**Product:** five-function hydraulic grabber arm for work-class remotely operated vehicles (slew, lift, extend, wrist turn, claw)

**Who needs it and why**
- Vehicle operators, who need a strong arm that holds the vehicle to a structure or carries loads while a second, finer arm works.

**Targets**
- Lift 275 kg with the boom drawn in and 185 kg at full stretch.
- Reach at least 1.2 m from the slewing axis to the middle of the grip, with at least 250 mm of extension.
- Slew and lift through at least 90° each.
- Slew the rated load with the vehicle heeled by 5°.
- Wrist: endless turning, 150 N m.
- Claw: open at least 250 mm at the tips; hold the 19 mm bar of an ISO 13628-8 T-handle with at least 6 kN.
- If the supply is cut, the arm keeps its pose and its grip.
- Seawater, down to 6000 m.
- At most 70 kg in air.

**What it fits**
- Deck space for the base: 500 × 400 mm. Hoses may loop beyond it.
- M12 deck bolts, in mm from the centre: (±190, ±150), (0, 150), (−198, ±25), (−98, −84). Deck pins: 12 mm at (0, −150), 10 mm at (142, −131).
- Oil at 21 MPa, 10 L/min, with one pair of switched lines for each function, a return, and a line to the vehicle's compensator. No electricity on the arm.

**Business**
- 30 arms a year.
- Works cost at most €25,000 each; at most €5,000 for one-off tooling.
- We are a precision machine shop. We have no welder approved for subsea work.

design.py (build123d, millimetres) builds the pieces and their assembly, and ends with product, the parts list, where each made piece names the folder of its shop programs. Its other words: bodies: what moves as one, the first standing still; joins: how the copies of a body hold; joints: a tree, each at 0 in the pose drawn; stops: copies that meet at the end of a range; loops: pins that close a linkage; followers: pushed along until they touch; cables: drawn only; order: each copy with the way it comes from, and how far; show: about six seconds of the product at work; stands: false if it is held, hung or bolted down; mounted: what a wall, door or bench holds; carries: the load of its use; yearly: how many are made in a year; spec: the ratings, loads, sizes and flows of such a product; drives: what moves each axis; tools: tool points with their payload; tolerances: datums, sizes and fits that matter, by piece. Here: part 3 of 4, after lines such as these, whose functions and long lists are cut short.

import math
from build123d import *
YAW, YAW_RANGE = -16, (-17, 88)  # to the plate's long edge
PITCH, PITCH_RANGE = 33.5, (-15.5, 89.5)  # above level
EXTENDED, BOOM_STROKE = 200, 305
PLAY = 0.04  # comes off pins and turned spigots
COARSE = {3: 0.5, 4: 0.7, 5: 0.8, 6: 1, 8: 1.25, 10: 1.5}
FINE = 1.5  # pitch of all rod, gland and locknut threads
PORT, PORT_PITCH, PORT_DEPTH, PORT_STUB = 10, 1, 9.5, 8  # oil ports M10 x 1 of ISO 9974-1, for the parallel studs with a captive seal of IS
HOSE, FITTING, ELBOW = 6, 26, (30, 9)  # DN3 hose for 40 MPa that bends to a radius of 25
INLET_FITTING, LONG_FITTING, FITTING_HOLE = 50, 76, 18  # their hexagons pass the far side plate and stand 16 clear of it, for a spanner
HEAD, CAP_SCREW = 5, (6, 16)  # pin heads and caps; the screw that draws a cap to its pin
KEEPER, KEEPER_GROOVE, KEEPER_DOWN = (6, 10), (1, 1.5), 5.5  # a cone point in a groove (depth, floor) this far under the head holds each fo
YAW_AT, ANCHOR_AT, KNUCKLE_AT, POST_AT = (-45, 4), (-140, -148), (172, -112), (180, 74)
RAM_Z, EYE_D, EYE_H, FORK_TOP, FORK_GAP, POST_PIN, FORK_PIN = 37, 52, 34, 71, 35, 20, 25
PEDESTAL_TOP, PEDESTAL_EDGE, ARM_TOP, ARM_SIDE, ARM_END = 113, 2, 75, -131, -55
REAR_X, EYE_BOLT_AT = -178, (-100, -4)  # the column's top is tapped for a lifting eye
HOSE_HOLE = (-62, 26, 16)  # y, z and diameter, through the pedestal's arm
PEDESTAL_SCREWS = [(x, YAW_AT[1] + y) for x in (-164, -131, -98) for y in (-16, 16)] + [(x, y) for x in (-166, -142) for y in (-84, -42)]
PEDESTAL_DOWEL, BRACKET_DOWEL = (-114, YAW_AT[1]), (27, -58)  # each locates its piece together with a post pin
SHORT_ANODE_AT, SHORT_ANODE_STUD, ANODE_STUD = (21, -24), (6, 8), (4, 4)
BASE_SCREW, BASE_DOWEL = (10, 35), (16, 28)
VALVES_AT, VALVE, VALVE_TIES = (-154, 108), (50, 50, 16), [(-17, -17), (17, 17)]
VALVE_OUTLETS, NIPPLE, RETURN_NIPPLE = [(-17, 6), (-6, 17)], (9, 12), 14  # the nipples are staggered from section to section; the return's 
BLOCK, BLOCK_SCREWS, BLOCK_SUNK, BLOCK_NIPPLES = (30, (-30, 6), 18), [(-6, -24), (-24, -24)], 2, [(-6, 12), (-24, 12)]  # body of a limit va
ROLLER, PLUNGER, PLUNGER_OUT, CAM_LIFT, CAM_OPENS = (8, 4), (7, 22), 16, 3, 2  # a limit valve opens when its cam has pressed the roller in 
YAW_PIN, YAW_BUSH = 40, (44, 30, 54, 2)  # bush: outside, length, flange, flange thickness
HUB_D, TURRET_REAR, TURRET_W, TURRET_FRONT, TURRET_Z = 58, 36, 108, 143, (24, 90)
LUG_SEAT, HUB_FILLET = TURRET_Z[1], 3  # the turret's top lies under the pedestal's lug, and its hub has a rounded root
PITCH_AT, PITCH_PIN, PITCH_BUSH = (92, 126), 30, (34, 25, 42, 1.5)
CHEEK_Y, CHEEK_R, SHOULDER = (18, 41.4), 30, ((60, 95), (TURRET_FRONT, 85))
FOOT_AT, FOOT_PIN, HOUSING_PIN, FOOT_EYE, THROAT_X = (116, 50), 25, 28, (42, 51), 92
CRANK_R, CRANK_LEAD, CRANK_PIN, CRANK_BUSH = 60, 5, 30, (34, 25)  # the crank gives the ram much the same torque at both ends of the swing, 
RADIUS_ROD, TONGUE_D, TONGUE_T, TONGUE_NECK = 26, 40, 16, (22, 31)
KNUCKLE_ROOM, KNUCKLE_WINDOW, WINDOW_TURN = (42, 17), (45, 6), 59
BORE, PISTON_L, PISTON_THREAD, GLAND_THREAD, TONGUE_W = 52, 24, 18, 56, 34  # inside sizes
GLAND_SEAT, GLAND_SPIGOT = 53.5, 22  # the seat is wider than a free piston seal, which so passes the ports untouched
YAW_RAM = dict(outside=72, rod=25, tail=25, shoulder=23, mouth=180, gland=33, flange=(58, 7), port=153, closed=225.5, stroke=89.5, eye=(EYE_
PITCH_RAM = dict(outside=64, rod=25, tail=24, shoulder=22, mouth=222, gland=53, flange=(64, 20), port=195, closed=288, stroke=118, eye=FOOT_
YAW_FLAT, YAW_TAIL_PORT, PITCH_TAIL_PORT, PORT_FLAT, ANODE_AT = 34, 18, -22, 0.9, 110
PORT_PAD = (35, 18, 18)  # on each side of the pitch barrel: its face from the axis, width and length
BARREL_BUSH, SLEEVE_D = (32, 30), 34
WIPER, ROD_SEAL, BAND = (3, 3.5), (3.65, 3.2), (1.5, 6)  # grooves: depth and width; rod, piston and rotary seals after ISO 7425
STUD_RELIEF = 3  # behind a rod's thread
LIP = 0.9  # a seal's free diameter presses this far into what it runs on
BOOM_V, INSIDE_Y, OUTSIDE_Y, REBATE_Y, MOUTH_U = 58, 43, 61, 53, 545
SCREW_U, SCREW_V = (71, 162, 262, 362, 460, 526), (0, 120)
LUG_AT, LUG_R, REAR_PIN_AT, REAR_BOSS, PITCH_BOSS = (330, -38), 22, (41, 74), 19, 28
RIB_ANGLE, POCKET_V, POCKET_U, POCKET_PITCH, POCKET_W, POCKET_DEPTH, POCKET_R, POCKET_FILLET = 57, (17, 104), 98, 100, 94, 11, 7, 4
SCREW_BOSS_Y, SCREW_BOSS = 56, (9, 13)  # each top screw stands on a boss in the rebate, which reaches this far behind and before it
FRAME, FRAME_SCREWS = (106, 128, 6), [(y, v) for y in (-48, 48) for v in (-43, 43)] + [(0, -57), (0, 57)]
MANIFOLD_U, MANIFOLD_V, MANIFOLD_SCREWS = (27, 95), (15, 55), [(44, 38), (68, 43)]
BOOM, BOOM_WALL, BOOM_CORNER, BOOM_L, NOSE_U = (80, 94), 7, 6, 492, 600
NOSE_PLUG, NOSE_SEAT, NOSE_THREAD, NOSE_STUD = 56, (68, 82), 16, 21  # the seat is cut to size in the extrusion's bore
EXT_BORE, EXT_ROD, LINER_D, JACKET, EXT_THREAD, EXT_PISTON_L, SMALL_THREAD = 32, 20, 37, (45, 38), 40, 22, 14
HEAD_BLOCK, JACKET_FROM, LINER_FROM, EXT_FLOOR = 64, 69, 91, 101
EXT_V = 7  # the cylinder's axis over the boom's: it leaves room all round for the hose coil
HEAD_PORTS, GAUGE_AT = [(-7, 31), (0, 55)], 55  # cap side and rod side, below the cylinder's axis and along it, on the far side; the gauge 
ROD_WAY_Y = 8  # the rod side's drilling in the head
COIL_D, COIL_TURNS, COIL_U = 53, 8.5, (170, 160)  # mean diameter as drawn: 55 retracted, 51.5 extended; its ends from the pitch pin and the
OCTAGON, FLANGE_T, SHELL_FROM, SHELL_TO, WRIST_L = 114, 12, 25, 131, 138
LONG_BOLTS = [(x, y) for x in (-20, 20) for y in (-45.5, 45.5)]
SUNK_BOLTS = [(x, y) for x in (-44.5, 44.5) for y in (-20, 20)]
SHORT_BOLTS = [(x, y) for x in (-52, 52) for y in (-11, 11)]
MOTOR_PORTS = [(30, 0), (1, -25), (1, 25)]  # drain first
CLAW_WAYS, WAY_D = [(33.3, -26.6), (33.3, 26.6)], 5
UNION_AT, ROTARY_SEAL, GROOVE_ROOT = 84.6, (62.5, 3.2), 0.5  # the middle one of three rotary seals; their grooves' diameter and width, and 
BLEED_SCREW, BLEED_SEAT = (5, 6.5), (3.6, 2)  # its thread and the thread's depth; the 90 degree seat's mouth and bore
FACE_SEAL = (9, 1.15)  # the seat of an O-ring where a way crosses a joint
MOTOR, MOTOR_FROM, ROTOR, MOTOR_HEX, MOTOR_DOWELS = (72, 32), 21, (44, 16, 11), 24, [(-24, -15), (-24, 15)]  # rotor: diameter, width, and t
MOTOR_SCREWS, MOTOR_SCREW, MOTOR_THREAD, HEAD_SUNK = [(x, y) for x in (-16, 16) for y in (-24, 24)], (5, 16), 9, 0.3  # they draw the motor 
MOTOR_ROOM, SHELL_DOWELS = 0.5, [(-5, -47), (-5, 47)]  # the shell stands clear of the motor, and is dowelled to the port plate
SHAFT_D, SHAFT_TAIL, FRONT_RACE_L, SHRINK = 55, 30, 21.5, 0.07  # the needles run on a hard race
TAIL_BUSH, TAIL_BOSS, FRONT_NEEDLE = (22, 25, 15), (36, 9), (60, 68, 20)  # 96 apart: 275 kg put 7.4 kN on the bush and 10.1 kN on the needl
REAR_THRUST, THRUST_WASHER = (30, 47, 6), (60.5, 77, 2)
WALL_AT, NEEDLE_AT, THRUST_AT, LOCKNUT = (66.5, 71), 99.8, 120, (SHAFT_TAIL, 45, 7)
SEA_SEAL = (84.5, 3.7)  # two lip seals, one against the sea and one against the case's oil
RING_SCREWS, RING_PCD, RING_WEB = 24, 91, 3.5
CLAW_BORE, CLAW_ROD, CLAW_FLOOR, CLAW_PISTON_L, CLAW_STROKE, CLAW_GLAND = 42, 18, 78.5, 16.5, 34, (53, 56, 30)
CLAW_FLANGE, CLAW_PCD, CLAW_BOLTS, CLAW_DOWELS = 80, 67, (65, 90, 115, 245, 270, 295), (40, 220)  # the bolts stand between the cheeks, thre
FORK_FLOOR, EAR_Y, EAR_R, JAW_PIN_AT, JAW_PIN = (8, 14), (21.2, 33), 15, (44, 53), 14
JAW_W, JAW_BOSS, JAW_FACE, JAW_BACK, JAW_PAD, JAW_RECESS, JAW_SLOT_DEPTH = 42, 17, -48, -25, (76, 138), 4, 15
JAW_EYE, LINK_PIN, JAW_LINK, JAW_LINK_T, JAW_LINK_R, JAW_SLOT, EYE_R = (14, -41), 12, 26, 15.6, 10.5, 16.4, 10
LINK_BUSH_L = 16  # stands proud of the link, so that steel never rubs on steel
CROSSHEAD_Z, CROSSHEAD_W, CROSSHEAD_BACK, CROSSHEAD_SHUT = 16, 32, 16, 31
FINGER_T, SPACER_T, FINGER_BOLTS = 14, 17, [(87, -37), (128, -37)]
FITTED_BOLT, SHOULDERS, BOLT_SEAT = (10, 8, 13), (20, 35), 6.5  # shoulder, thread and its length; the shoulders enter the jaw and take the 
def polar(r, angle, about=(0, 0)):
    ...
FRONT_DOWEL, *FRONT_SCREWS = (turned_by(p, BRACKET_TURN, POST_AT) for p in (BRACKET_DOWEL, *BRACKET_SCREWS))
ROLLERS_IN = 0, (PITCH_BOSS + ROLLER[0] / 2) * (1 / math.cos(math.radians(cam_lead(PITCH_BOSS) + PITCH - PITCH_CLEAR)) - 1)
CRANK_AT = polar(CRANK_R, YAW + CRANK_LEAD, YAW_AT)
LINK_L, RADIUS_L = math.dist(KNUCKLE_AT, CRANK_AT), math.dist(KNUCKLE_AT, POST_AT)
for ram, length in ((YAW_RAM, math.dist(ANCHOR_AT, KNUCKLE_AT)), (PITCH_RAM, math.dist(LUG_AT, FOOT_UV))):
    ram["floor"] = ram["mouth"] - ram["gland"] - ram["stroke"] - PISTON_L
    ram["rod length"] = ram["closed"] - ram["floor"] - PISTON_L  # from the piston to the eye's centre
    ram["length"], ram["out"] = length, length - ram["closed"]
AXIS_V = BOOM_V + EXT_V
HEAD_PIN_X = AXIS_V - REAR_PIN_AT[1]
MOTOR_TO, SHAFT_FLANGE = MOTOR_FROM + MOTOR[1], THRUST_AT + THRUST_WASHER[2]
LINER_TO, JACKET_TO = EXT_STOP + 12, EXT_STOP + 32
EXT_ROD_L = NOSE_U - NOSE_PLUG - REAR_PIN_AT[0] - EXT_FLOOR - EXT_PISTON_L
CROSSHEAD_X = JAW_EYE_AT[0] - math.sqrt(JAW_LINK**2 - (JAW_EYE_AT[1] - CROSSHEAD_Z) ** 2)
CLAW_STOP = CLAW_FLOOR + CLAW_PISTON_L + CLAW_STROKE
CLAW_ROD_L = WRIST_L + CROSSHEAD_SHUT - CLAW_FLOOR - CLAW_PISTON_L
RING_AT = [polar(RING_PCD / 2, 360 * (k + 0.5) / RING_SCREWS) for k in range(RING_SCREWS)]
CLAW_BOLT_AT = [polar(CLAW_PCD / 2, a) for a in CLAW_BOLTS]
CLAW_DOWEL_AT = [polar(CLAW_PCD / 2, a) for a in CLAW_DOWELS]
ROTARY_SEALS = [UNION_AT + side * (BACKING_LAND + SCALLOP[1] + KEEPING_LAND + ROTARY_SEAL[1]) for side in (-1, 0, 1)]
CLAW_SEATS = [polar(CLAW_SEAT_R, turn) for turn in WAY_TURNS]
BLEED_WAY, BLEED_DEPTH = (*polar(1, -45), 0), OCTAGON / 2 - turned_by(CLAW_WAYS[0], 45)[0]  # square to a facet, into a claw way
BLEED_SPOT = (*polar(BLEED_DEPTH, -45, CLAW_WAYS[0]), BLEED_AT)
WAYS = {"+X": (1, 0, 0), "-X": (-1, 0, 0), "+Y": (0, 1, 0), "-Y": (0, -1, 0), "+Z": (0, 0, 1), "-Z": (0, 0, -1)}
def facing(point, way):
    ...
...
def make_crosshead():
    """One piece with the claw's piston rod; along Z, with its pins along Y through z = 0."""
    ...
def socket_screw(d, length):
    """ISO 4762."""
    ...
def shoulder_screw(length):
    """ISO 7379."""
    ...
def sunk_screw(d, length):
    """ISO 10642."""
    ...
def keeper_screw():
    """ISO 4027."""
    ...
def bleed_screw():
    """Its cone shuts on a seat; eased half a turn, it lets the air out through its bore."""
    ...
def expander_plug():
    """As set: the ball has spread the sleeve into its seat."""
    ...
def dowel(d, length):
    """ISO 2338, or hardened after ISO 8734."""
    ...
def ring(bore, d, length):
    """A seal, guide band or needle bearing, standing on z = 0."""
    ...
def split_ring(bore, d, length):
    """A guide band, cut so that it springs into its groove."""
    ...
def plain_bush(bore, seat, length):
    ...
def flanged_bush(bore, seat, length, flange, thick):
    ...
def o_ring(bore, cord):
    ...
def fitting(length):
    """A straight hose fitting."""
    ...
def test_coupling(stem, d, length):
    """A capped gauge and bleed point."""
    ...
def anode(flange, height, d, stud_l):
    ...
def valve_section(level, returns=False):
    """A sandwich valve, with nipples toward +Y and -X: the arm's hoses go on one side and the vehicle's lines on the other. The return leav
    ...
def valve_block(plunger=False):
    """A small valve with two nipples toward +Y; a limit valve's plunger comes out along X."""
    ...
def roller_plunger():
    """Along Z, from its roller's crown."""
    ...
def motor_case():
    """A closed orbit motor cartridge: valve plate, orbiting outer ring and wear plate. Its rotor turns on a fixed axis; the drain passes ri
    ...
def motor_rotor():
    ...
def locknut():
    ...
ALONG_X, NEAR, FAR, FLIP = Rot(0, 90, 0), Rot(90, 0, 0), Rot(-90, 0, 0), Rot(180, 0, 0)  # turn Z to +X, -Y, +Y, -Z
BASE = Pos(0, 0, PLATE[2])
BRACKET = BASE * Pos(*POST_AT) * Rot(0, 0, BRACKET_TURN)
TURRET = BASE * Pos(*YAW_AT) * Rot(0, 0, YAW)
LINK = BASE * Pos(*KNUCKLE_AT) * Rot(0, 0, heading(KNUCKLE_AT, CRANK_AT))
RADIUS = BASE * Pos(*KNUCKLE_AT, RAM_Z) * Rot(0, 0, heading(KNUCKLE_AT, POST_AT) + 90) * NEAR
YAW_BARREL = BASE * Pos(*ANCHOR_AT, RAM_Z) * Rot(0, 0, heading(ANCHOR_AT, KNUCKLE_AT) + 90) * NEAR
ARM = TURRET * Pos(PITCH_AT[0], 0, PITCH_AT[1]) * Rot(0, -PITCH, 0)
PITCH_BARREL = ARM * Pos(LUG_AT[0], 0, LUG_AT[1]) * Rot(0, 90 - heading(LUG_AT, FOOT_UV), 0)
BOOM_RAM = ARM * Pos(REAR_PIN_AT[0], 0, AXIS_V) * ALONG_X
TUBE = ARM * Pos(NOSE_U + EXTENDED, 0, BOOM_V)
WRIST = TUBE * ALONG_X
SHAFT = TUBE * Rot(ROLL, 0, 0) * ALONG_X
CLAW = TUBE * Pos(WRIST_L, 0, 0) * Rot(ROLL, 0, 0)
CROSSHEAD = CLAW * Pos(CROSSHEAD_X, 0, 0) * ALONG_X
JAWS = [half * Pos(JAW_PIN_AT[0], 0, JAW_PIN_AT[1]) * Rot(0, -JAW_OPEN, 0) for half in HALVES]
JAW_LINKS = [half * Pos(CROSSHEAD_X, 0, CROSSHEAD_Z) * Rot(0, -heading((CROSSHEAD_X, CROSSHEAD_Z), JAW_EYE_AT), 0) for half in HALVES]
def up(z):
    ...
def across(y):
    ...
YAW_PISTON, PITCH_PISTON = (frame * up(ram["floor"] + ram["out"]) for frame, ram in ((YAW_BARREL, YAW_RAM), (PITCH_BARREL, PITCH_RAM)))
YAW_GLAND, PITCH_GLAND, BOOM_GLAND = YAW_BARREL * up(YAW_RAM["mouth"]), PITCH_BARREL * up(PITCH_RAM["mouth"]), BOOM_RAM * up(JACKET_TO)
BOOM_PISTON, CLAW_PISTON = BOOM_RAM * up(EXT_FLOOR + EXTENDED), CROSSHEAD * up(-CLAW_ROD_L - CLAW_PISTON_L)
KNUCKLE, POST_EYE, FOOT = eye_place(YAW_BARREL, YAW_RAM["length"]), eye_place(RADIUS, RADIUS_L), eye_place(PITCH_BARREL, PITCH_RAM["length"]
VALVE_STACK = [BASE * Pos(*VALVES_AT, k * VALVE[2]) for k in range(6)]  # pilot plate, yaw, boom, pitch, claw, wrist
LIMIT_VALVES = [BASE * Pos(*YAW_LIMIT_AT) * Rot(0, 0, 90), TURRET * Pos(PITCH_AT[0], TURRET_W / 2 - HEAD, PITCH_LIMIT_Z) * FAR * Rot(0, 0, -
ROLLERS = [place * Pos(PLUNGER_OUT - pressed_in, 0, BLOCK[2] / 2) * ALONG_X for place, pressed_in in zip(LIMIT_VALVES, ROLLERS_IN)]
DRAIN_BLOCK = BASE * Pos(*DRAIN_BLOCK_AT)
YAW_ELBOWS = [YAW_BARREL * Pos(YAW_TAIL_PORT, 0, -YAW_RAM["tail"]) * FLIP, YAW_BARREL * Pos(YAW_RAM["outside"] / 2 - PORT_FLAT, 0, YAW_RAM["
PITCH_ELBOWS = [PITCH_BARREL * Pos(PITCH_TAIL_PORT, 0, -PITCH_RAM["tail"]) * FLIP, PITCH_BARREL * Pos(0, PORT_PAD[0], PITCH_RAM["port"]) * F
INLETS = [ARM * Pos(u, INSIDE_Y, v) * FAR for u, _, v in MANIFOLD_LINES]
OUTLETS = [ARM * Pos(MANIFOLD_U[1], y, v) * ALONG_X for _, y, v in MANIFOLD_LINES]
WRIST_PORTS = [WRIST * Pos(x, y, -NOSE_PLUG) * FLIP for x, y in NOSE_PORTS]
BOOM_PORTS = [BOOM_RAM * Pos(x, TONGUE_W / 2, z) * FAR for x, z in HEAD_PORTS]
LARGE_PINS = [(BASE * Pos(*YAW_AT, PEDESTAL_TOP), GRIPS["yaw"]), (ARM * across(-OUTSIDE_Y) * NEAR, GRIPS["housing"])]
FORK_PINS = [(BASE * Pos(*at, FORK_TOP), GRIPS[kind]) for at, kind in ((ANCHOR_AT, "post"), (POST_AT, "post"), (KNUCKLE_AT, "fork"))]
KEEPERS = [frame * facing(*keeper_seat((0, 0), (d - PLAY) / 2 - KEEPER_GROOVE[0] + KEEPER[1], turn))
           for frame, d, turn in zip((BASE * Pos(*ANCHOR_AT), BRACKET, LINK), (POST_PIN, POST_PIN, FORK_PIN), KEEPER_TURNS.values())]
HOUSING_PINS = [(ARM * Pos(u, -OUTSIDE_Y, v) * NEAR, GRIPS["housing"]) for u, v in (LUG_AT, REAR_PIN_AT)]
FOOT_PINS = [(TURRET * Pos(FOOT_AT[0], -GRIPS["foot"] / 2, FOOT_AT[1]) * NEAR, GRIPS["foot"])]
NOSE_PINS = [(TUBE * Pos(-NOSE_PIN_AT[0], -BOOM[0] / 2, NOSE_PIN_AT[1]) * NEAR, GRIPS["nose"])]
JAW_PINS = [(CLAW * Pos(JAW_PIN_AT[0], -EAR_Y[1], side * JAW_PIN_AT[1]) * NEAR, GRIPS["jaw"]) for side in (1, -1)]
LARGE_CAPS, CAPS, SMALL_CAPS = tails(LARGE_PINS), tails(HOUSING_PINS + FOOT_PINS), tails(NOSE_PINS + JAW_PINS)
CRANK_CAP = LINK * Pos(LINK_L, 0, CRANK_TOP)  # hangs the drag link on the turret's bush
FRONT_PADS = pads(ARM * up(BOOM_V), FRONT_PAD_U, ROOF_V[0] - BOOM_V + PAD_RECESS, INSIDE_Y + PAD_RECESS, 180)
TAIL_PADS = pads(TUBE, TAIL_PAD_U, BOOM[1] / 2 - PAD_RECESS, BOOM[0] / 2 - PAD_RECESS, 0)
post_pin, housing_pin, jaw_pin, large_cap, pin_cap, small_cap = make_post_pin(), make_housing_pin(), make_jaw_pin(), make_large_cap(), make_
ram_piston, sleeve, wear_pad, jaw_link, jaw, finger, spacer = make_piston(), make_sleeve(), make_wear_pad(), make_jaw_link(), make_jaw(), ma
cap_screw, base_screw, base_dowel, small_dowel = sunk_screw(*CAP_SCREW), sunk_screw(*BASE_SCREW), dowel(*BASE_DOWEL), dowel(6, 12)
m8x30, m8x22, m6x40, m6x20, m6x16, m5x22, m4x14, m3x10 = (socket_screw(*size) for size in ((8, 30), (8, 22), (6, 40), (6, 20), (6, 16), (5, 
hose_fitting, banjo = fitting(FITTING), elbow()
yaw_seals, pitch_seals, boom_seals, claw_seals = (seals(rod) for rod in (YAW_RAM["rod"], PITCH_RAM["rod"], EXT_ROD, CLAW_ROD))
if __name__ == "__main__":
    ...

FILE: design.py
    yaw_at, pitch_at, boom_at = (gland_grooves(face) for face in (YAW_RAM["flange"][1], PITCH_RAM["flange"][1], 7))
    piston_seal, piston_band = (lambda bore: ring(bore - 7.5, bore + LIP, 3.2)), (lambda bore: split_ring(bore - 2 * BAND[0], bore, BAND[1]))
    finger_y = [JAW_W / 2 + FINGER_T / 2, JAW_W / 2 + SPACER_T + FINGER_T / 2]
    finger_bolts = [[frame * Pos(x, side * (y + FINGER_T / 2), z) * (FAR if side > 0 else NEAR) for side in (-1, 1) for x, z in FINGER_BOLTS] for frame, y in zip(JAWS, finger_y)]
    assembly = Compound(children=[
        BASE * make_base_plate(),  # Base plate-1
        BASE * make_pedestal(),  # Pedestal-1
        BRACKET * make_front_bracket(),  # Front bracket-1
        *[Pos(*at) * FLIP * base_screw for at in FRONT_SCREWS + PEDESTAL_SCREWS],  # Base screw
        *[BASE * Pos(*at, -BASE_DOWEL[1] / 2) * base_dowel for at in (FRONT_DOWEL, PEDESTAL_DOWEL)],  # Base dowel
        VALVE_STACK[0] * valve_section(0),  # Pilot plate-1
        VALVE_STACK[1] * valve_section(1),  # Yaw valve-1
        VALVE_STACK[3] * valve_section(3),  # Pitch valve-1
        *[VALVE_STACK[level] * valve_section(level) for level in (2, 4)],  # Lock valve
        VALVE_STACK[5] * valve_section(5, returns=True),  # Wrist valve-1
        *[VALVE_STACK[5] * Pos(*at, VALVE[2]) * socket_screw(6, 110) for at in VALVE_TIES],  # Valve screw
        *[place * valve_block(plunger=True) for place in LIMIT_VALVES],  # Limit valve
        *[place * roller_plunger() for place in ROLLERS],  # Limit plunger
        DRAIN_BLOCK * valve_block(),  # Drain block-1
        *[place * Pos(*at, BLOCK[2] - BLOCK_SUNK) * socket_screw(4, 25) for place in (*LIMIT_VALVES, DRAIN_BLOCK) for at in BLOCK_SCREWS],  # Block screw
        LARGE_PINS[0][0] * make_yaw_pin(),  # Yaw pin-1
        LARGE_PINS[1][0] * make_pitch_pin(),  # Pitch pin-1
        *[place * post_pin for place, _ in FORK_PINS[:2]],  # Post pin
        FORK_PINS[2][0] * make_fork_pin(),  # Fork pin-1
        *[place * keeper_screw() for place in KEEPERS],  # Keeper screw
        *[place * housing_pin for place, _ in HOUSING_PINS],  # Housing pin
        FOOT_PINS[0][0] * make_foot_pin(),  # Foot pin-1
        NOSE_PINS[0][0] * make_nose_pin(),  # Nose pin-1
        *[place * jaw_pin for place, _ in JAW_PINS],  # Jaw pin
        *[place * large_cap for place in LARGE_CAPS],  # Large cap
        *[place * pin_cap for place in [*CAPS, CRANK_CAP]],  # Cap
        *[place * small_cap for place in SMALL_CAPS],  # Small cap
        *[place * up(HEAD) * cap_screw for place in [*LARGE_CAPS, *CAPS, *SMALL_CAPS, CRANK_CAP]],  # Cap screw
        BRACKET * Pos(*SHORT_ANODE_AT, FORK_TOP) * anode(26, 23, *SHORT_ANODE_STUD),  # Short anode-1
        TURRET * make_turret(),  # Turret-1
        *[TURRET * place * flanged_bush(YAW_PIN, *YAW_BUSH) for place in (up(YAW_BUSH[3]) * FLIP, up(LUG_SEAT))],  # Yaw bush
        *[ARM * turn * up(CHEEK_Y[1]) * flanged_bush(PITCH_PIN, *PITCH_BUSH) for turn in (NEAR, FAR)],  # Pitch bush
        LINK * make_drag_link(),  # Drag link-1
        BASE * Pos(*CRANK_AT, TURRET_Z[0]) * plain_bush(CRANK_PIN, *CRANK_BUSH),  # Crank bush-1
        RADIUS * make_radius_rod(),  # Radius rod-1
        RADIUS * FAR * up(-TONGUE_T / 2) * plain_bush(FORK_PIN, FORK_PIN + 3, TONGUE_T),  # Tongue bush-1
        *[place * up(-15) * plain_bush(POST_PIN, POST_PIN + 3, 30) for place in (POST_EYE, YAW_BARREL * FAR)],  # Fork bush
        YAW_BARREL * make_yaw_barrel(),  # Yaw barrel-1
        YAW_GLAND * make_yaw_gland(),  # Yaw gland-1
        YAW_GLAND * up(yaw_at[0]) * yaw_seals[0],  # Yaw wiper-1
        YAW_GLAND * up(yaw_at[1]) * yaw_seals[1],  # Yaw rod seal-1
        YAW_GLAND * up(yaw_at[2]) * yaw_seals[2],  # Yaw rod band-1
        YAW_PISTON * up(PISTON_L) * make_yaw_rod(),  # Yaw rod-1
        *[KNUCKLE * turn * up(KNUCKLE_ROOM[1] / 2) * plain_bush(FORK_PIN, FORK_PIN + 3, (EYE_H - KNUCKLE_ROOM[1]) / 2) for turn in (up(0), FLIP)],  # Knuckle bush
        YAW_BARREL * Pos(0, YAW_FLAT, ANODE_AT) * FAR * anode(28, 39, *ANODE_STUD),  # Anode-1
        YAW_BARREL * Pos(0, YAW_FLAT, YAW_RAM["port"]) * FAR * test_coupling(6, 15, 18),  # Bleed point-1
        YAW_BARREL * Pos(-YAW_TAIL_PORT, 0, -YAW_RAM["tail"]) * FLIP * test_coupling(8, 12, 23),  # Tail coupling-1
        PITCH_BARREL * make_pitch_barrel(),  # Pitch barrel-1
        PITCH_GLAND * make_pitch_gland(),  # Pitch gland-1
        PITCH_GLAND * up(pitch_at[0]) * pitch_seals[0],  # Pitch wiper-1
        PITCH_GLAND * up(pitch_at[1]) * pitch_seals[1],  # Pitch rod seal-1
        PITCH_GLAND * up(pitch_at[2]) * pitch_seals[2],  # Pitch rod band-1
        PITCH_PISTON * up(PISTON_L) * make_pitch_rod(),  # Pitch rod-1
        PITCH_BARREL * FAR * up(-BARREL_BUSH[1] / 2) * plain_bush(HOUSING_PIN, *BARREL_BUSH),  # Barrel bush-1
        *[FOOT * turn * up(FOOT_EYE[1] / 2 - 25) * plain_bush(FOOT_PIN, FOOT_PIN + 3, 25) for turn in (up(0), FLIP)],  # Ram bush
        PITCH_BARREL * Pos(0, -PORT_PAD[0], PITCH_RAM["port"]) * NEAR * test_coupling(7, 23, 21),  # Gauge point-1
        *[place * ram_piston for place in (YAW_PISTON, PITCH_PISTON)],  # Piston
        *[place * up(piston_grooves(PISTON_L)[0]) * piston_seal(BORE) for place in (YAW_PISTON, PITCH_PISTON)],  # Piston seal
        *[place * up(piston_grooves(PISTON_L)[1]) * piston_band(BORE) for place in (YAW_PISTON, PITCH_PISTON)],  # Piston band
        *[place * up(-18.65) * o_ring(GLAND_SEAT - 4, 2.5) for place in (YAW_GLAND, PITCH_GLAND)],  # Gland O-ring
        *[place * up(PISTON_L - STUD_RELIEF / 2) * o_ring(15.5, 1.5) for place in (YAW_PISTON, PITCH_PISTON)],  # Rod O-ring
        *[place * up(length - STUD_RELIEF / 2) * o_ring(11.5, 1.5) for place, length in ((BOOM_PISTON, EXT_PISTON_L), (CLAW_PISTON, CLAW_PISTON_L))],  # Small rod O-ring
        *[place * banjo for place in YAW_ELBOWS + PITCH_ELBOWS],  # Elbow
        ARM * make_near_side_plate(),  # Near side plate-1
        ARM * make_far_side_plate(),  # Far side plate-1
        ARM * make_top_plate(),  # Top plate-1
        ARM * make_bottom_plate(),  # Bottom plate-1
        *[ARM * Pos(u, side * OUTSIDE_Y, SCREW_V[0]) * turn * m8x30 for side, turn in ((1, FAR), (-1, NEAR)) for u in SCREW_U],  # Bottom screw
        *[ARM * Pos(u, side * SCREW_BOSS_Y, SCREW_V[1]) * turn * socket_screw(8, 25) for side, turn in ((1, FAR), (-1, NEAR)) for u in SCREW_U],  # Top screw
        ARM * Pos(MOUTH_U, 0, BOOM_V) * make_mouth_frame(),  # Mouth frame-1
        *[ARM * Pos(MOUTH_U + FRAME[2], y, BOOM_V + v) * ALONG_X * m4x14 for y, v in FRAME_SCREWS],  # Frame screw
        ARM * make_manifold(),  # Manifold-1
        *[ARM * Pos(u, POCKET_DEPTH - OUTSIDE_Y, v) * NEAR * m6x16 for u, v in MANIFOLD_SCREWS],  # Manifold screw
        *[place * fitting(INLET_FITTING) for place in INLETS],  # Inlet fitting
        *[place * hose_fitting for place in OUTLETS + WRIST_PORTS],  # Hose fitting
        *[place * wear_pad for place in FRONT_PADS + TAIL_PADS],  # Wear pad
        *[ARM * Pos(u, 0, v) * turn * up(TONGUE_W / 2 + 0.1) * sleeve for u, v in (LUG_AT, REAR_PIN_AT) for turn in (NEAR, FAR)],  # Sleeve
        BOOM_RAM * make_boom_head(),  # Boom head-1
        BOOM_RAM * Pos(HEAD_PORTS[1][0], ROD_WAY_Y, EXT_FLOOR) * expander_plug(),  # Way plug-1
        BOOM_RAM * up(LINER_FROM + 5) * o_ring(29.5, 1.5),  # Liner O-ring-1
        *[BOOM_RAM * up(z) * o_ring(37, 2) for z in (JACKET_FROM + 2.95, JACKET_TO - 2.95)],  # Jacket O-ring
        BOOM_RAM * up(LINER_FROM) * make_liner(),  # Liner-1
        BOOM_RAM * up(JACKET_FROM) * make_jacket(),  # Jacket-1
        BOOM_GLAND * make_boom_gland(),  # Boom gland-1
        BOOM_GLAND * up(boom_at[0]) * boom_seals[0],  # Boom wiper-1
        BOOM_GLAND * up(boom_at[1]) * boom_seals[1],  # Boom rod seal-1
        BOOM_GLAND * up(boom_at[2]) * boom_seals[2],  # Boom rod band-1
        *[place * fitting(LONG_FITTING) for place in BOOM_PORTS],  # Long fitting
        BOOM_RAM * Pos(HEAD_PIN_X, -TONGUE_W / 2, GAUGE_AT) * NEAR * test_coupling(41, 22, 58),  # Long gauge point-1
        BOOM_PISTON * make_boom_piston(),  # Boom piston-1
        BOOM_PISTON * up(piston_grooves(EXT_PISTON_L)[0]) * piston_seal(EXT_BORE),  # Boom piston seal-1
        BOOM_PISTON * up(piston_grooves(EXT_PISTON_L)[1]) * piston_band(EXT_BORE),  # Boom piston band-1
        BOOM_PISTON * up(EXT_PISTON_L) * make_boom_rod(),  # Boom rod-1
        TUBE * make_boom_tube(),  # Boom tube-1
        WRIST * make_boom_nose(),  # Boom nose-1
        WRIST * facing(BLEED_SPOT, BLEED_WAY) * bleed_screw(),  # Bleed screw-1
        WRIST * make_port_plate(),  # Port plate-1
        *[WRIST * Pos(at) * up(-FACE_SEAL[1] / 2) * o_ring(6, 1.5) for at in on_z(CLAW_SEATS, SHELL_FROM) + on_z(MOTOR_PORTS + MOTOR_SCREWS, MOTOR_FROM) + on_z(CLAW_WAYS + MOTOR_PORTS, FLANGE_T)],  # Port O-ring
        *[WRIST * Pos(*at) * FLIP * m6x40 for at in LONG_BOLTS],  # Wrist bolt
        *[WRIST * Pos(*at) * FLIP * m5x22 for at in SHORT_BOLTS],  # Flange screw
        *[WRIST * Pos(*at, FLANGE_T + 6.5) * FLIP * m6x20 for at in SUNK_BOLTS],  # Port plate screw
        WRIST * make_wrist_shell(),  # Wrist shell-1
        WRIST * up(SHELL_FROM + 0.575) * o_ring(72, 1.5),  # Case O-ring-1
        WRIST * up(MOTOR_FROM) * motor_case(),  # Motor case-1
        SHAFT * up(MOTOR_FROM + ROTOR[2]) * motor_rotor(),  # Motor rotor-1
        *[WRIST * Pos(*at, MOTOR_FROM - 5.5) * small_dowel for at in MOTOR_DOWELS],  # Motor dowel
        *[WRIST * Pos(*at, FLANGE_T + HEAD_SUNK) * FLIP * sunk_screw(*MOTOR_SCREW) for at in MOTOR_SCREWS],  # Motor screw
        *[WRIST * Pos(*at, SHELL_FROM - 5.5) * small_dowel for at in SHELL_DOWELS],  # Shell dowel
        WRIST * up(MOTOR_FROM - TAIL_BUSH[2]) * plain_bush(*TAIL_BUSH),  # Tail bush-1
        WRIST * up(NEEDLE_AT) * ring(*FRONT_NEEDLE),  # Front needle bearing-1
        WRIST * up(WALL_AT[0] - REAR_THRUST[2]) * ring(*REAR_THRUST),  # Rear thrust bearing-1
        WRIST * up(THRUST_AT) * make_thrust_washer(),  # Thrust washer-1
        *[WRIST * up(z - ROTARY_SEAL[1] / 2) * ring(SHAFT_D - LIP, *ROTARY_SEAL) for z in ROTARY_SEALS],  # Rotary seal
        *[WRIST * up(SHELL_TO - k * SEA_SEAL[1] - 0.1) * ring(CLAW_FLANGE - 0.6, *SEA_SEAL) for k in (2, 1)],  # Seawater seal
        WRIST * make_front_ring(),  # Front ring-1
        *[WRIST * Pos(*at, SHELL_TO + RING_WEB) * m3x10 for at in RING_AT],  # Ring screw
        SHAFT * make_wrist_shaft(),  # Wrist shaft-1
        SHAFT * up(SHAFT_FLANGE - FRONT_RACE_L) * make_front_race(),  # Front race-1
        SHAFT * up(WALL_AT[0] - REAR_THRUST[2] - LOCKNUT[2]) * locknut(),  # Locknut-1
        SHAFT * make_claw_gland(),  # Claw gland-1
        SHAFT * up(CLAW_STOP + 5.35) * o_ring(49.5, 2),  # Claw gland O-ring-1
        SHAFT * up(WRIST_L + FORK_FLOOR[1] - 2.5 - WIPER[1]) * claw_seals[0],  # Claw wiper-1
        SHAFT * up(CLAW_STOP + 3) * claw_seals[1],  # Claw rod seal-1
        CLAW * make_claw_base(),  # Claw base-1
        *[CLAW * Pos(FORK_FLOOR[1], y, z) * ALONG_X * m8x22 for y, z in CLAW_BOLT_AT],  # Claw bolt
        *[CLAW * Pos(-6, y, z) * ALONG_X * small_dowel for y, z in CLAW_DOWEL_AT],  # Claw dowel
        CROSSHEAD * make_crosshead(),  # Crosshead-1
        CLAW_PISTON * make_claw_piston(),  # Claw piston-1
        CLAW_PISTON * up(piston_grooves(CLAW_PISTON_L)[0]) * piston_seal(CLAW_BORE),  # Claw piston seal-1
        *[place * FAR * up(-CROSSHEAD_W / 2) * dowel(LINK_PIN, CROSSHEAD_W) for place in JAW_LINKS],  # Crosshead pin
        *[place * jaw_link for place in JAW_LINKS],  # Jaw link
        *[place * Pos(x, -LINK_BUSH_L / 2, 0) * FAR * plain_bush(LINK_PIN + PLAY, LINK_PIN + 2, LINK_BUSH_L) for place in JAW_LINKS for x in (0, JAW_LINK)],  # Link bush
        *[place * Pos(JAW_EYE[0], -20, JAW_EYE[1]) * FAR * dowel(LINK_PIN, 40) for place in JAWS],  # Link pin
        *[place * jaw for place in JAWS],  # Jaw
        *[place * turn * up(JAW_W / 2 - 20) * plain_bush(JAW_PIN, JAW_PIN + 2, 20) for place in JAWS for turn in (NEAR, FAR)],  # Jaw bush
        *[place * across(side * y) * finger for place, y in zip(JAWS, finger_y) for side in (-1, 1)],  # Finger
        *[JAWS[1] * across(side * (JAW_W + SPACER_T) / 2) * spacer for side in (-1, 1)],  # Finger spacer
        *[place * shoulder_screw(SHOULDERS[0]) for place in finger_bolts[0]],  # Finger bolt
        *[place * shoulder_screw(SHOULDERS[1]) for place in finger_bolts[1]],  # Long finger bolt
    ])


# ---------------------------------------------------------------- product
def copies(name, first, last=None):
    """Copies first to last of a piece; with one number, copies 1 to it."""
    return [f"{name}-{k}" for k in (range(first, last + 1) if last else range(1, first + 1))]


def ones(*names):
    return [f"{name}-1" for name in names]


def at(frame, *point):
    return [round(v, 4) for v in (frame * Pos(*point or (0, 0, 0))).position]


def way(frame, *vector):
    vector = Vector(*vector or (0, 0, 1)).normalized()
    return [round(v, 7) for v in (frame * Pos(vector)).position - frame.position]


def thread(male, d, pitch, start, end):
    """A thread between two points, or between two heights on the Z axis."""
    return {"male": male, "d": d, "pitch": pitch, **{key: list(p) if isinstance(p, tuple) else [0, 0, p] for key, p in (("from", start), ("to", end))}}


def made(look, *names):
    return {name: {"folder": name.lower().replace(" ", "_"), "material": look[0], "finish": look[1]} for name in names}


def bought(name, material, finish, **more):
    return {"bought": name, "material": material, "finish": finish, **more}


def oil_fitting(name):
    return bought(name + ", M10x1 ISO 9974-2 with captive seal, 35 MPa", "stainless steel 316", "stainless steel", threads=[thread(True, PORT, PORT_PITCH, 0, -PORT_STUB)])


def bush(size):
    return bought(f"plain bush {size}, aluminium bronze with solid lubricant", "phosphor bronze", "bronze")


def seal(name):
    return bought(name + ", polyurethane", "TPU", "#2456a8 plastic")


def band(name):
    return bought(f"split guide band {name}, filled PTFE", "PTFE", "#7a5a3a plastic", flexible=True)


def bearing(name):
    return bought(name, "bearing steel 100Cr6", "steel")


BROWN, BLACK, TAN = (("aluminium 6061-T6", f"{colour} anodised aluminium") for colour in ("#3b2a18", "#1b1a18", "#6a5a44"))

STAINLESS = ("stainless steel 316", "stainless steel")
HARDENED = ("stainless steel 17-4PH", "stainless steel")  # for seawater; aged to H1075 (34 HRC, yield 860 MPa), with ground fits
BRONZE = ("phosphor bronze", "bronze")

pieces = {
    **made(BROWN, "Base plate", "Near side plate", "Far side plate", "Top plate", "Bottom plate", "Manifold", "Claw base"),
    **made(("titanium Ti-6Al-4V", "titanium"), "Turret"),  # has three times the yield of 6061-T6
    **made(BLACK, "Pedestal", "Front bracket", "Yaw barrel", "Mouth frame", "Boom tube", "Sleeve", "Boom head"),
    **made(TAN, "Pitch barrel", "Pitch gland", "Boom nose", "Port plate", "Piston", "Boom piston", "Boom gland"),
    **made((TAN[0], "#4a4034 anodised aluminium"), "Wrist shell"),
    **made((HARDENED[0], "blackened steel"), "Drag link"),
    **made(HARDENED, "Yaw pin", "Pitch pin", "Post pin", "Fork pin", "Housing pin", "Foot pin", "Nose pin", "Jaw pin", "Radius rod", "Yaw rod", "Pitch rod", "Boom rod", "Liner", "Jacket",
           "Wrist shaft", "Crosshead", "Jaw link", "Jaw", "Finger"),
    **made(STAINLESS, "Large cap", "Cap", "Small cap", "Yaw gland", "Front ring", "Finger spacer"),
    **made(BRONZE, "Claw gland", "Claw piston", "Thrust washer"),
    **made(("bearing steel 100Cr6", "steel"), "Front race"),
    **made(("acetal (POM)", "white plastic"), "Wear pad"),
    # Screws are A4-80. They go in with locking compound, as do glands, pistons, rod ends and locknut; only their threads are listed
    **{name: {"bought": size, "finish": "stainless steel"} for name, size in {
        "Base screw": "ISO10642 M10x35", "Cap screw": "ISO10642 M6x16", "Valve screw": "ISO4762 M6x110", "Bottom screw": "ISO4762 M8x30", "Top screw": "ISO4762 M8x25", "Frame screw": "ISO4762 M4x14",
        "Manifold screw": "ISO4762 M6x16", "Wrist bolt": "ISO4762 M6x40", "Flange screw": "ISO4762 M5x22", "Port plate screw": "ISO4762 M6x20", "Ring screw": "ISO4762 M3x10", "Claw bolt": "ISO4762 M8x22",
        "Motor screw": "ISO10642 M5x16", "Block screw": "ISO4762 M4x25", "Base dowel": "ISO2338 16x28", "Motor dowel": "ISO2338 6x12", "Shell dowel": "ISO2338 6x12", "Claw dowel": "ISO2338 6x12"}.items()},
    "Keeper screw": bought("cone point set screw ISO 4027 M6x10, A4", *STAINLESS, threads=[thread(True, KEEPER[0], COARSE[KEEPER[0]], 0, (KEEPER[0] - KEEPER_GROOVE[1]) / 2 - KEEPER[1])]),
    "Way plug": bought("ball expander sealing plug 5x5.5, stainless, 45 MPa from either side", *STAINLESS),
    "Bleed screw": bought("flush bleed screw M5 with 90 degree sealing cone, 35 MPa", *STAINLESS, threads=[thread(True, BLEED_SCREW[0], COARSE[BLEED_SCREW[0]], 0, -BLEED_SCREW[0])]),
    **{name: bought(f"hardened dowel pin {size}, sizes of ISO 8734, 17-4PH", *HARDENED) for name, size in (("Crosshead pin", "12x32"), ("Link pin", "12x40"))},
    **{name: bought(f"shoulder screw ISO 7379 10x{length}, M8, A4", *STAINLESS, threads=[thread(True, FITTED_BOLT[1], COARSE[FITTED_BOLT[1]], -length, -length - FITTED_BOLT[2])])
       for name, length in zip(("Finger bolt", "Long finger bolt"), SHOULDERS)},
    **{name: {"bought": "ORING " + size, "material": "rubber NBR"} for name, size in {  # 90 Shore A, for 21 MPa
        "Gland O-ring": "49.5x2.5", "Rod O-ring": "15.5x1.5", "Small rod O-ring": "11.5x1.5", "Liner O-ring": "29.5x1.5", "Jacket O-ring": "37x2", "Port O-ring": "6x1.5", "Case O-ring": "72x1.5", "Claw gland O-ring": "49.5x2"}.items()},
    **{name: bush(size) for name, size in {"Yaw bush": "40x44x30 flanged", "Pitch bush": "30x34x25 flanged", "Crank bush": "30x34x25", "Tongue bush": "25x28x16", "Fork bush": "20x23x30",
                                           "Knuckle bush": "25x28x8.5", "Barrel bush": "28x32x30", "Ram bush": "25x28x25", "Tail bush": "22x25x15", "Jaw bush": "14x16x20", "Link bush": "12x14x16"}.items()},
    **{f"{name} {part}": seal(f"{part} for a {rod} mm rod") for name, rod in (("Yaw", YAW_RAM["rod"]), ("Pitch", PITCH_RAM["rod"]), ("Boom", EXT_ROD), ("Claw", CLAW_ROD)) for part in ("wiper", "rod seal")},
    **{f"{name} rod band": band(f"for a {rod} mm rod") for name, rod in (("Yaw", YAW_RAM["rod"]), ("Pitch", PITCH_RAM["rod"]), ("Boom", EXT_ROD))},
    **{name: seal(f"double-acting piston seal for a {bore} mm bore") for name, bore in (("Piston seal", BORE), ("Boom piston seal", EXT_BORE), ("Claw piston seal", CLAW_BORE))},
    **{name: band(f"for a {bore} mm bore") for name, bore in (("Piston band", BORE), ("Boom piston band", EXT_BORE))},
    "Rotary seal": bought("PTFE-faced rotary pressure seal for a 55 mm shaft, 30 MPa", "rubber NBR", "black rubber"),
    "Seawater seal": bought("PTFE-faced rotary lip seal 80x84.5x3.7", "rubber NBR", "black rubber"),
    "Front needle bearing": bearing("drawn cup needle bearing HK6020"),
    "Rear thrust bearing": bearing("needle thrust bearing AXK3047, with a 3 mm LS washer on the locknut and an AS washer on the wall"),
    "Locknut": bought("bearing locknut KM6, M30x1.5", "steel C45", "steel", threads=[thread(False, LOCKNUT[0], FINE, 0, LOCKNUT[2])]),
    **{name: bought("hydraulic orbit motor cartridge with valve and wear plates, 80 cm3 a turn, 21 MPa", "steel C45", "steel", grams=grams) for name, grams in (("Motor case", 700), ("Motor rotor", 120))},
    **{name: bought(f"sandwich valve: {gate}dual pilot-operated check, 21 MPa, 10 L/min; reliefs to the stack's tank way, cap side {cap_side} MPa, rod side {rod_side} MPa", *BLACK, grams=200)
       for name, gate, cap_side, rod_side in (("Yaw valve", "pilot-opened 3/2 gate in the cap side's inlet, ", 16, 21), ("Pitch valve", "pilot-opened 3/2 gate in the rod side's inlet, ", 23, 12), ("Lock valve", "", 23, 23))},
    "Wrist valve": bought("sandwich valve: crossover relief, 21 MPa, 10 L/min; ends the stack, and leads its tank way out by a DN10 return", *BLACK, grams=200),
    "Pilot plate": bought("sandwich pilot plate: shuttle valve, bleed orifice and two pairs of pilot ports, 21 MPa", *BLACK, grams=160),
    **{name: bought("roller plunger limit valve, 2/2, normally closed, spring return, 21 MPa", *STAINLESS, grams=grams) for name, grams in (("Limit valve", 140), ("Limit plunger", 8))},
    "Drain block": bought("case drain union with a 0.2 MPa relief valve", *STAINLESS, grams=140),
    "Inlet fitting": oil_fitting("extended straight swivel hose fitting"),
    "Hose fitting": oil_fitting("straight swivel hose fitting"),
    "Long fitting": oil_fitting("long straight swivel hose fitting"),
    "Elbow": oil_fitting("banjo hose fitting with hollow bolt"),
    "Bleed point": oil_fitting("capped bleed point"),
    "Tail coupling": oil_fitting("capped test coupling"),
    "Gauge point": oil_fitting("capped gauge point"),
    "Long gauge point": oil_fitting("long capped gauge point"),
    "Anode": bought("zinc pencil anode 11x39, M4", "zinc", "zinc", threads=[thread(True, ANODE_STUD[0], COARSE[ANODE_STUD[0]], 0, -ANODE_STUD[1])]),
    "Short anode": bought("zinc pencil anode 11x23, M6", "zinc", "zinc", threads=[thread(True, SHORT_ANODE_STUD[0], COARSE[SHORT_ANODE_STUD[0]], 0, -SHORT_ANODE_STUD[1])]),
}
for name, planned in {
    "Yaw barrel": [thread(False, GLAND_THREAD, FINE, YAW_RAM["mouth"], YAW_RAM["mouth"] - 11)],
    "Pitch barrel": [thread(False, GLAND_THREAD, FINE, PITCH_RAM["mouth"], PITCH_RAM["mouth"] - 11)],
    "Yaw gland": [thread(True, GLAND_THREAD, FINE, -3, -11)],
    "Pitch gland": [thread(True, GLAND_THREAD, FINE, -3, -11)],
    "Piston": [thread(False, PISTON_THREAD, FINE, 0, PISTON_L - STUD_RELIEF)],
    "Yaw rod": [thread(True, PISTON_THREAD, FINE, -STUD_RELIEF, 2 - PISTON_L)],
    "Pitch rod": [thread(True, PISTON_THREAD, FINE, -STUD_RELIEF, 2 - PISTON_L)],
    "Boom piston": [thread(False, SMALL_THREAD, FINE, 0, EXT_PISTON_L - STUD_RELIEF)],
    "Boom rod": [thread(True, SMALL_THREAD, FINE, -STUD_RELIEF, 2 - EXT_PISTON_L), thread(True, NOSE_THREAD, FINE, EXT_ROD_L + STUD_RELIEF, EXT_ROD_L + NOSE_STUD)],
    "Boom nose": [thread(False, NOSE_THREAD, FINE, (-EXT_V, 0, -NOSE_PLUG), (-EXT_V, 0, 24.5 - NOSE_PLUG))],
    "Boom head": [thread(True, EXT_THREAD, FINE, JACKET_FROM + 9, JACKET_FROM + 18)],
    "Boom gland": [thread(True, EXT_THREAD, FINE, -9, -18)],
    "Jacket": [thread(False, EXT_THREAD, FINE, 8, 20), thread(False, EXT_THREAD, FINE, JACKET_TO - JACKET_FROM - 8, JACKET_TO - JACKET_FROM - 20)],
    "Wrist shaft": [thread(True, LOCKNUT[0], FINE, WALL_AT[0] - REAR_THRUST[2] - 1, MOTOR_TO)],
    "Claw piston": [thread(False, SMALL_THREAD, FINE, 0, CLAW_PISTON_L - STUD_RELIEF)],
    "Crosshead": [thread(True, SMALL_THREAD, FINE, -CLAW_ROD_L - STUD_RELIEF, 1 - CLAW_ROD_L - CLAW_PISTON_L)],
    "Motor case": [thread(False, MOTOR_SCREW[0], COARSE[MOTOR_SCREW[0]], (*spot, 0), (*spot, MOTOR_THREAD)) for spot in MOTOR_SCREWS],
}.items():
    pieces[name]["threads"] = planned

# Cap screws 1 to 9 belong to: yaw pin, pitch pin, housing pins 1 and 2, foot pin, nose pin, jaw pins 1 and 2, crank pin.
bodies = {
    "base": ones("Base plate"),
    "turret": ones("Turret", "Crank bush", "Foot pin") + copies("Yaw bush", 2) + copies("Pitch bush", 2) + copies("Block screw", 3, 4) + ["Limit valve-2", "Cap-3", "Cap screw-5"],
    "yaw plunger": ["Limit plunger-1"],
    "pitch plunger": ["Limit plunger-2"],
    "drag link": ones("Drag link", "Fork pin") + ["Keeper screw-3", "Cap-4", "Cap screw-9"],
    "radius rod": ones("Radius rod", "Tongue bush", "Fork bush"),
    "yaw barrel": ones("Yaw barrel", "Yaw gland", "Yaw wiper", "Yaw rod seal", "Yaw rod band", "Gland O-ring", "Anode", "Bleed point", "Tail coupling") + copies("Elbow", 2) + ["Fork bush-2"],
    "yaw rod": ones("Yaw rod", "Rod O-ring", "Piston", "Piston seal", "Piston band") + copies("Knuckle bush", 2),
    "housing": ones("Near side plate", "Far side plate", "Top plate", "Bottom plate", "Mouth frame", "Manifold", "Pitch pin", "Boom head", "Way plug", "Liner O-ring", "Liner", "Jacket", "Boom gland", "Boom wiper",
                    "Boom rod seal", "Boom rod band", "Long gauge point") + copies("Bottom screw", 12) + copies("Top screw", 12) + copies("Frame screw", 6) + copies("Manifold screw", 2) + copies("Hose fitting", 5) + copies("Inlet fitting", 5)
    + copies("Wear pad", 4) + copies("Sleeve", 4) + copies("Jacket O-ring", 2) + copies("Long fitting", 2) + copies("Housing pin", 2) + copies("Cap", 2) + copies("Cap screw", 3, 4) + ["Large cap-2", "Cap screw-2"],
    "pitch barrel": ones("Pitch barrel", "Pitch gland", "Pitch wiper", "Pitch rod seal", "Pitch rod band", "Barrel bush", "Gauge point") + copies("Elbow", 3, 4) + ["Gland O-ring-2"],
    "pitch rod": ones("Pitch rod") + copies("Ram bush", 2) + ["Rod O-ring-2", "Piston-2", "Piston seal-2", "Piston band-2"],
    "boom": ones("Boom tube", "Boom nose", "Boom rod", "Boom piston", "Boom piston seal", "Boom piston band", "Nose pin", "Small cap", "Port plate", "Wrist shell", "Case O-ring", "Motor case", "Tail bush",
                 "Front needle bearing", "Rear thrust bearing", "Thrust washer", "Front ring", "Small rod O-ring") + copies("Seawater seal", 2) + copies("Wear pad", 5, 8) + copies("Hose fitting", 6, 10) + copies("Port O-ring", 14)
    + copies("Wrist bolt", 4) + copies("Flange screw", 4) + copies("Port plate screw", 4) + copies("Motor dowel", 2) + copies("Rotary seal", 3) + copies("Ring screw", RING_SCREWS)
    + copies("Motor screw", 4) + copies("Shell dowel", 2) + ["Cap screw-6", "Bleed screw-1"],
    "wrist": ones("Wrist shaft", "Front race", "Motor rotor", "Locknut", "Claw gland", "Claw gland O-ring", "Claw wiper", "Claw rod seal", "Claw base") + copies("Claw bolt", 6) + copies("Claw dowel", 2) + copies("Jaw pin", 2)
    + copies("Small cap", 2, 3) + copies("Cap screw", 7, 8),
    "crosshead": ones("Crosshead", "Claw piston", "Claw piston seal") + copies("Crosshead pin", 2) + ["Small rod O-ring-2"],
    "narrow link": ["Jaw link-1"] + copies("Link bush", 2),
    "wide link": ["Jaw link-2"] + copies("Link bush", 3, 4),
    "narrow jaw": ["Jaw-1", "Link pin-1"] + copies("Jaw bush", 2) + copies("Finger", 2) + copies("Finger bolt", 4),
    "wide jaw": ["Jaw-2", "Link pin-2"] + copies("Jaw bush", 3, 4) + copies("Finger", 3, 4) + copies("Finger spacer", 2) + copies("Long finger bolt", 4),
}

pressed = {
    "Base plate-1": copies("Base dowel", 2), "Turret-1": copies("Yaw bush", 2) + copies("Pitch bush", 2) + ["Crank bush-1"], "Radius rod-1": ones("Tongue bush", "Fork bush"),
    "Yaw barrel-1": ["Fork bush-2"], "Yaw rod-1": copies("Knuckle bush", 2), "Pitch barrel-1": ["Barrel bush-1"], "Pitch rod-1": copies("Ram bush", 2), "Wrist shell-1": ["Front needle bearing-1"],
    "Boom head-1": ["Way plug-1"], "Motor case-1": copies("Motor dowel", 2), "Port plate-1": copies("Shell dowel", 2) + ["Tail bush-1"],
    "Wrist shaft-1": copies("Claw dowel", 2) + ["Front race-1"], "Crosshead-1": copies("Crosshead pin", 2),
    "Jaw-1": copies("Jaw bush", 2) + ["Link pin-1"], "Jaw-2": copies("Jaw bush", 3, 4) + ["Link pin-2"], "Jaw link-1": copies("Link bush", 2), "Jaw link-2": copies("Link bush", 3, 4),
}


def joint(name, kind, on, moves, frame, axis=(), span=None):
    return {"name": name, "type": kind, "on": on, "moves": moves, "at": at(frame), "axis": way(frame, *axis), **({"range": [round(v, 2) for v in span]} if span else {})}


def stroke(ram):
    return -ram["out"], ram["stroke"] - ram["out"]


Y, GRIP = (0, 1, 0), (CROSSHEAD_SHUT - CROSSHEAD_X, CROSSHEAD_SHUT + CLAW_STROKE - CROSSHEAD_X)
# The pitch cylinder hangs over the yaw linkage and its posts, so two cams interlock the axes: under YAW_CLEAR the boom comes down only to PITCH_CLEAR,
# and under PITCH_CLEAR it slews back only to YAW_CLEAR. Raising and slewing out are never barred, and each axis has its whole range once the other is clear.
joints = [
    joint("yaw", "hinge", "base", "turret", TURRET, span=[a - YAW for a in YAW_RANGE]),
    joint("crank", "hinge", "turret", "drag link", LINK * Pos(LINK_L, 0, RAM_Z)),
    joint("guide", "hinge", "base", "radius rod", BASE * Pos(*POST_AT, RAM_Z)),
    joint("yaw swivel", "hinge", "base", "yaw barrel", YAW_BARREL, Y),
    joint("yaw ram", "slide", "yaw barrel", "yaw rod", YAW_GLAND, span=stroke(YAW_RAM)),
    joint("pitch", "hinge", "turret", "housing", ARM, (0, -1, 0), [a - PITCH for a in PITCH_RANGE]),
    joint("pitch swivel", "hinge", "housing", "pitch barrel", PITCH_BARREL, Y),
    joint("pitch ram", "slide", "pitch barrel", "pitch rod", PITCH_GLAND, span=stroke(PITCH_RAM)),
    joint("extend", "slide", "housing", "boom", ARM * Pos(MOUTH_U, 0, BOOM_V), (1, 0, 0), (-EXTENDED, BOOM_STROKE - EXTENDED)),
    joint("roll", "hinge", "boom", "wrist", CLAW, (1, 0, 0)),
    joint("grip", "slide", "wrist", "crosshead", CROSSHEAD, span=GRIP),
    *[joint(f"{side} link", "hinge", "crosshead", f"{side} link", place, Y) for side, place in zip(("narrow", "wide"), JAW_LINKS)],
    *[joint(f"{side} jaw", "hinge", "wrist", f"{side} jaw", place, Y) for side, place in zip(("narrow", "wide"), JAWS)],
    *[joint(f"{axis} limit", "slide", on, f"{axis} plunger", place, span=(pressed_in - CAM_LIFT, pressed_in)) for axis, on, place, pressed_in in zip(("yaw", "pitch"), ("base", "turret"), ROLLERS, ROLLERS_IN)],
]
followers = [{"joint": "yaw limit", "between": ["Limit plunger-1", "Turret-1"], "toward": 1}, {"joint": "pitch limit", "between": ["Limit plunger-2", "Far side plate-1"], "toward": 1}]
loops = [
    {"between": ["drag link", "radius rod"], "at": at(KNUCKLE), "axis": [0, 0, 1]},
    {"between": ["drag link", "yaw rod"], "at": at(KNUCKLE), "axis": [0, 0, 1]},
    {"between": ["turret", "pitch rod"], "at": at(FOOT), "axis": way(ARM, *Y)},
    *[{"between": [f"{side} link", f"{side} jaw"], "at": at(place, JAW_LINK, 0, 0), "axis": way(place, *Y)} for side, place in zip(("narrow", "wide"), JAW_LINKS)],
]


def point(body, frame, spot, going=None):
    """A point of a hose, and the way it runs there, in a frame's coordinates."""
    return [body, at(frame, *spot), *([way(frame, *going)] if going else [])]


def hose(*points):
    return {"d": HOSE, "finish": "black rubber", "through": list(points)}


def from_valve(level, port, side="+Y"):
    """A hose's start on a nipple of the valve stack."""
    out, across_it = VALVE[0] / 2 + NIPPLE[1], VALVE_OUTLETS[level % 2][port]
    return point("base", VALVE_STACK[level], (across_it, out, VALVE[2] / 2) if side == "+Y" else (-out, across_it, VALVE[2] / 2), WAYS[side])


def at_block(body, place, port, going):
    """A hose's end on a limit valve or the drain block."""
    return point(body, place, on_y(BLOCK_NIPPLES, BLOCK[1][1] + NIPPLE[1])[port], WAYS[going])


def bow(k):
    return point("turret", TURRET, (20, 138 + 8 * (k % 3), 140 + 6 * k))


def to_shoulder(level, port, k):
    """The hoses for the arm leave the stack away from the turret, turn outside its swing, and hang in a loose bow on its far side."""
    x = VALVE_OUTLETS[level % 2][port]
    return [from_valve(level, port), point("base", VALVE_STACK[level], (x, 110 - 5 * level, 85 - 7 * level), (1, 0, 2)), bow(k)]


def round_pedestal(level, port, lane):
    """Three hoses pass outside the rear mounting screws, and side by side through the pedestal's arm."""
    (y, z), x, height = polar(4, 90 + 120 * lane, HOSE_HOLE[:2]), -214 - 8 * port, (level + 0.5) * VALVE[2]
    return [from_valve(level, port, "-X"), point("base", BASE, (x, 66 + 18 * port + 11 * level, height), (0, -1, 0)), point("base", BASE, (x, -32, (height + z) / 2), (0, -1, 0)),
            *[point("base", BASE, (end, y, z), (1, 0, 0)) for end in (REAR_X - 3, ARM_SIDE + 3)]]


def into_pitch_limit(port):
    """A pilot hose turns back to its valve inside the front bracket."""
    (x, z), y = BLOCK_NIPPLES[port], BLOCK[1][1] + NIPPLE[1]
    return [point("turret", LIMIT_VALVES[1], (x + 48, y, z + 20), (0, 1, 0)), point("turret", LIMIT_VALVES[1], (x + 24, y + 26, z + 12), (-5, 0, -2)), at_block("turret", LIMIT_VALVES[1], port, "-Y")]


def into_fitting(body, place, length=FITTING):
    return point(body, place, (0, 0, length), (0, 0, -1))


def into_elbow(body, place):
    return point(body, place, (ELBOW[0], 0, ELBOW[1]), (-1, 0, 0))


def boom_hose(k):
    """The five hoses, 1.6 m each, are bonded side by side and heat-set to a coil. The jacket guides it, clear of the tube's bore; its pitch opens from 32 to 68 mm as the boom runs out."""
    start, steps = COIL_U[0] + 7 * k, round(6 * COIL_TURNS)
    rise, coil = (NOSE_U + EXTENDED - sum(COIL_U)) / steps, []
    for n in range(-2 if k == 3 else 0, steps + 1):  # the upper near hose first comes round under the jacket
        u, (y, v), (dy, dv) = start + n * rise, polar(COIL_D / 2, 60 * n), polar(math.pi * COIL_D / 6, 60 * n + 90)
        coil.append(point("housing" if u < REAR_PIN_AT[0] + JACKET_TO - 200 else "boom", ARM, (u, y, AXIS_V + v), (rise, dy, dv)))
    return hose(point("housing", OUTLETS[k], (0, 0, FITTING), (0, 0, 1)), *coil, into_fitting("boom", WRIST_PORTS[k]))


# There are no electrics on the arm. Supply: oil at 21 MPa, 10 L/min, from the vehicle's valve pack, whose five solenoid valves are the drivers and whose
# normally closed supply valve is the stop. Its ten working lines end at the nipples of the valve stack, where pilot-operated checks hold each cylinder.
# An eleventh, of DN10, takes the oil of every relief from the stack's tank way. The twelfth is the wrist's case drain, which meets no other oil: it runs from
# the manifold to the drain block and on to the vehicle's compensator. Should it be blocked, the block's relief keeps the lip seals under 0.2 MPa.
#   level 0, pilot: two hoses to each limit valve. A shuttle valve feeds them from the inlets for slewing back and for lowering; what either passes opens the gates
#                   in those two inlets. With both shut, or a hose burst, the orifice bleeds the pilot way: the gates shut and vent, and the checks hold the rams
#   level 1, yaw:   two hoses to the yaw barrel's elbows
#   level 2, boom:  two hoses to the boom head's long fittings
#   level 3, pitch: two hoses to the pitch barrel's elbows
#   level 4, claw:  two hoses to the manifold, two more through the boom to its nose, then the ways in nose, port plate and shell to the claw's piston
#   level 5, wrist: two hoses to the manifold, and with the case drain three more through the boom to the motor
cables = [
    hose(from_valve(1, 0, "-X"), point("base", BASE, (-214, 77, 30), (0, -1, 0.2)), point("base", BASE, (-214, -25, 44), (0, -1, 0)), into_elbow("yaw barrel", YAW_ELBOWS[0])),
    hose(*round_pedestal(1, 1, 0), into_elbow("yaw barrel", YAW_ELBOWS[1])),
    *[hose(*round_pedestal(0, port, 2 - port), at_block("base", LIMIT_VALVES[0], port, "-Y")) for port in (0, 1)],
    *[hose(*to_shoulder(0, port, -1 - port), *into_pitch_limit(port)) for port in (0, 1)],
    hose(*to_shoulder(3, 0, 0), point("housing", ARM, (0, 86, -10)), point("pitch barrel", PITCH_BARREL, (16, 72, 250), (-1, -1, 0)), into_elbow("pitch barrel", PITCH_ELBOWS[1])),
    hose(*to_shoulder(3, 1, 1), point("housing", ARM, (20, 84, -2)), point("pitch barrel", PITCH_BARREL, (14, 58, 140)), point("pitch barrel", PITCH_BARREL, (21, 36, 45), (0, 0, -1)),
         point("pitch barrel", PITCH_BARREL, (23, 36, -15), (0, 0, -1)), point("pitch barrel", PITCH_BARREL, (24, 17, -34), (0, -1, 0)), into_elbow("pitch barrel", PITCH_ELBOWS[0])),
    *[hose(*to_shoulder(level, port, 2 + k), into_fitting("housing", INLETS[k], INLET_FITTING)) for k, level, port in ((0, 4, 0), (2, 4, 1), (3, 5, 0), (4, 5, 1))],
    hose(at_block("base", DRAIN_BLOCK, 1, "+Y"), point("base", DRAIN_BLOCK, (-52, 66, 90), (1, 0, 2)), bow(3), into_fitting("housing", INLETS[1], INLET_FITTING)),
    *[hose(*to_shoulder(2, port, 7 + port), into_fitting("housing", place, LONG_FITTING)) for port, place in enumerate(BOOM_PORTS)],
    *[boom_hose(k) for k in range(len(OUTLETS))],
]


def put(names, frame=None, side="+Z", travel=60):
    """A step: the copies come in from that side of the frame."""
    names = [names] if isinstance(names, str) else names
    return {"put": names, **({"from": way(frame, *WAYS.get(side, side)), "travel": travel} if frame else {})}


def steer(names, frame, *moves):
    """A step that turns a corner; its moves (side, travel) count from the copies' place outward."""
    return {"put": names, "path": [[round(travel * v, 5) for v in way(frame, *WAYS[side])] for side, travel in moves]}


def group(name, *steps):
    return {"group": name, "steps": list(steps)}


def capped(pin_name, place, grip, cap_name, screw):
    """A pin from one side, its cap and the cap's screw from the other."""
    return [put(pin_name, place, "+Z", grip + 10), put(cap_name, place, "-Z", 40), put(f"Cap screw-{screw}", place, "-Z", 50)]


def gland_steps(name, frame, o_ring_name):
    return group(f"{name} gland", put(f"{name} gland-1"), put(f"{name} rod band-1", frame, "-Z"), put(f"{name} rod seal-1", frame), put(f"{name} wiper-1", frame), put(o_ring_name, frame, "-Z"))


def piston_steps(name, frame, body, seal_name, band_name):
    return group(f"{name} piston", put(body), put(seal_name, frame, "-Z", 30), put(band_name, frame, "+Z", 30))


def rod_steps(name, k, frame, eye_frame, bushes):
    """Gland, O-ring and piston go on over the rod's threaded end."""
    return [gland_steps(name, frame, f"Gland O-ring-{k}"), piston_steps(name, frame, f"Piston-{k}", f"Piston seal-{k}", f"Piston band-{k}"),
            group(f"{name} rod", put(f"{name} rod-1"), put(bushes[0], eye_frame), put(bushes[1], eye_frame, "-Z"), put(f"@{name} gland", frame, "-Z", 200),
                  put(f"Rod O-ring-{k}", frame, "-Z", 30), put(f"@{name} piston", frame, "-Z", 40))]


def jaw_steps(k):
    return group(f"jaw {k}", put(f"Jaw-{k}"), put(f"Jaw bush-{2 * k - 1}", JAWS[k - 1], "-Y", 30), put(f"Jaw bush-{2 * k}", JAWS[k - 1], "+Y", 30))


order = [
    *rod_steps("Yaw", 1, YAW_BARREL, KNUCKLE, copies("Knuckle bush", 2)),
    group("radius rod", put("Radius rod-1"), put("Fork bush-1", BASE), put("Tongue bush-1", BASE)),
    group("yaw ram", put("Yaw barrel-1"), put("Fork bush-2", BASE), put("@Yaw rod", YAW_BARREL, "+Z", 170), put(["Elbow-1", "Tail coupling-1"], YAW_BARREL, "-Z", 20), put("Elbow-2", YAW_BARREL, "+X", 20),
          put(["Anode-1", "Bleed point-1"], BASE, "+Z", 20), put("@radius rod", KNUCKLE * Rot(0, 0, WINDOW_TURN), "+X", 60)),
    *rod_steps("Pitch", 2, PITCH_BARREL, FOOT, copies("Ram bush", 2)),
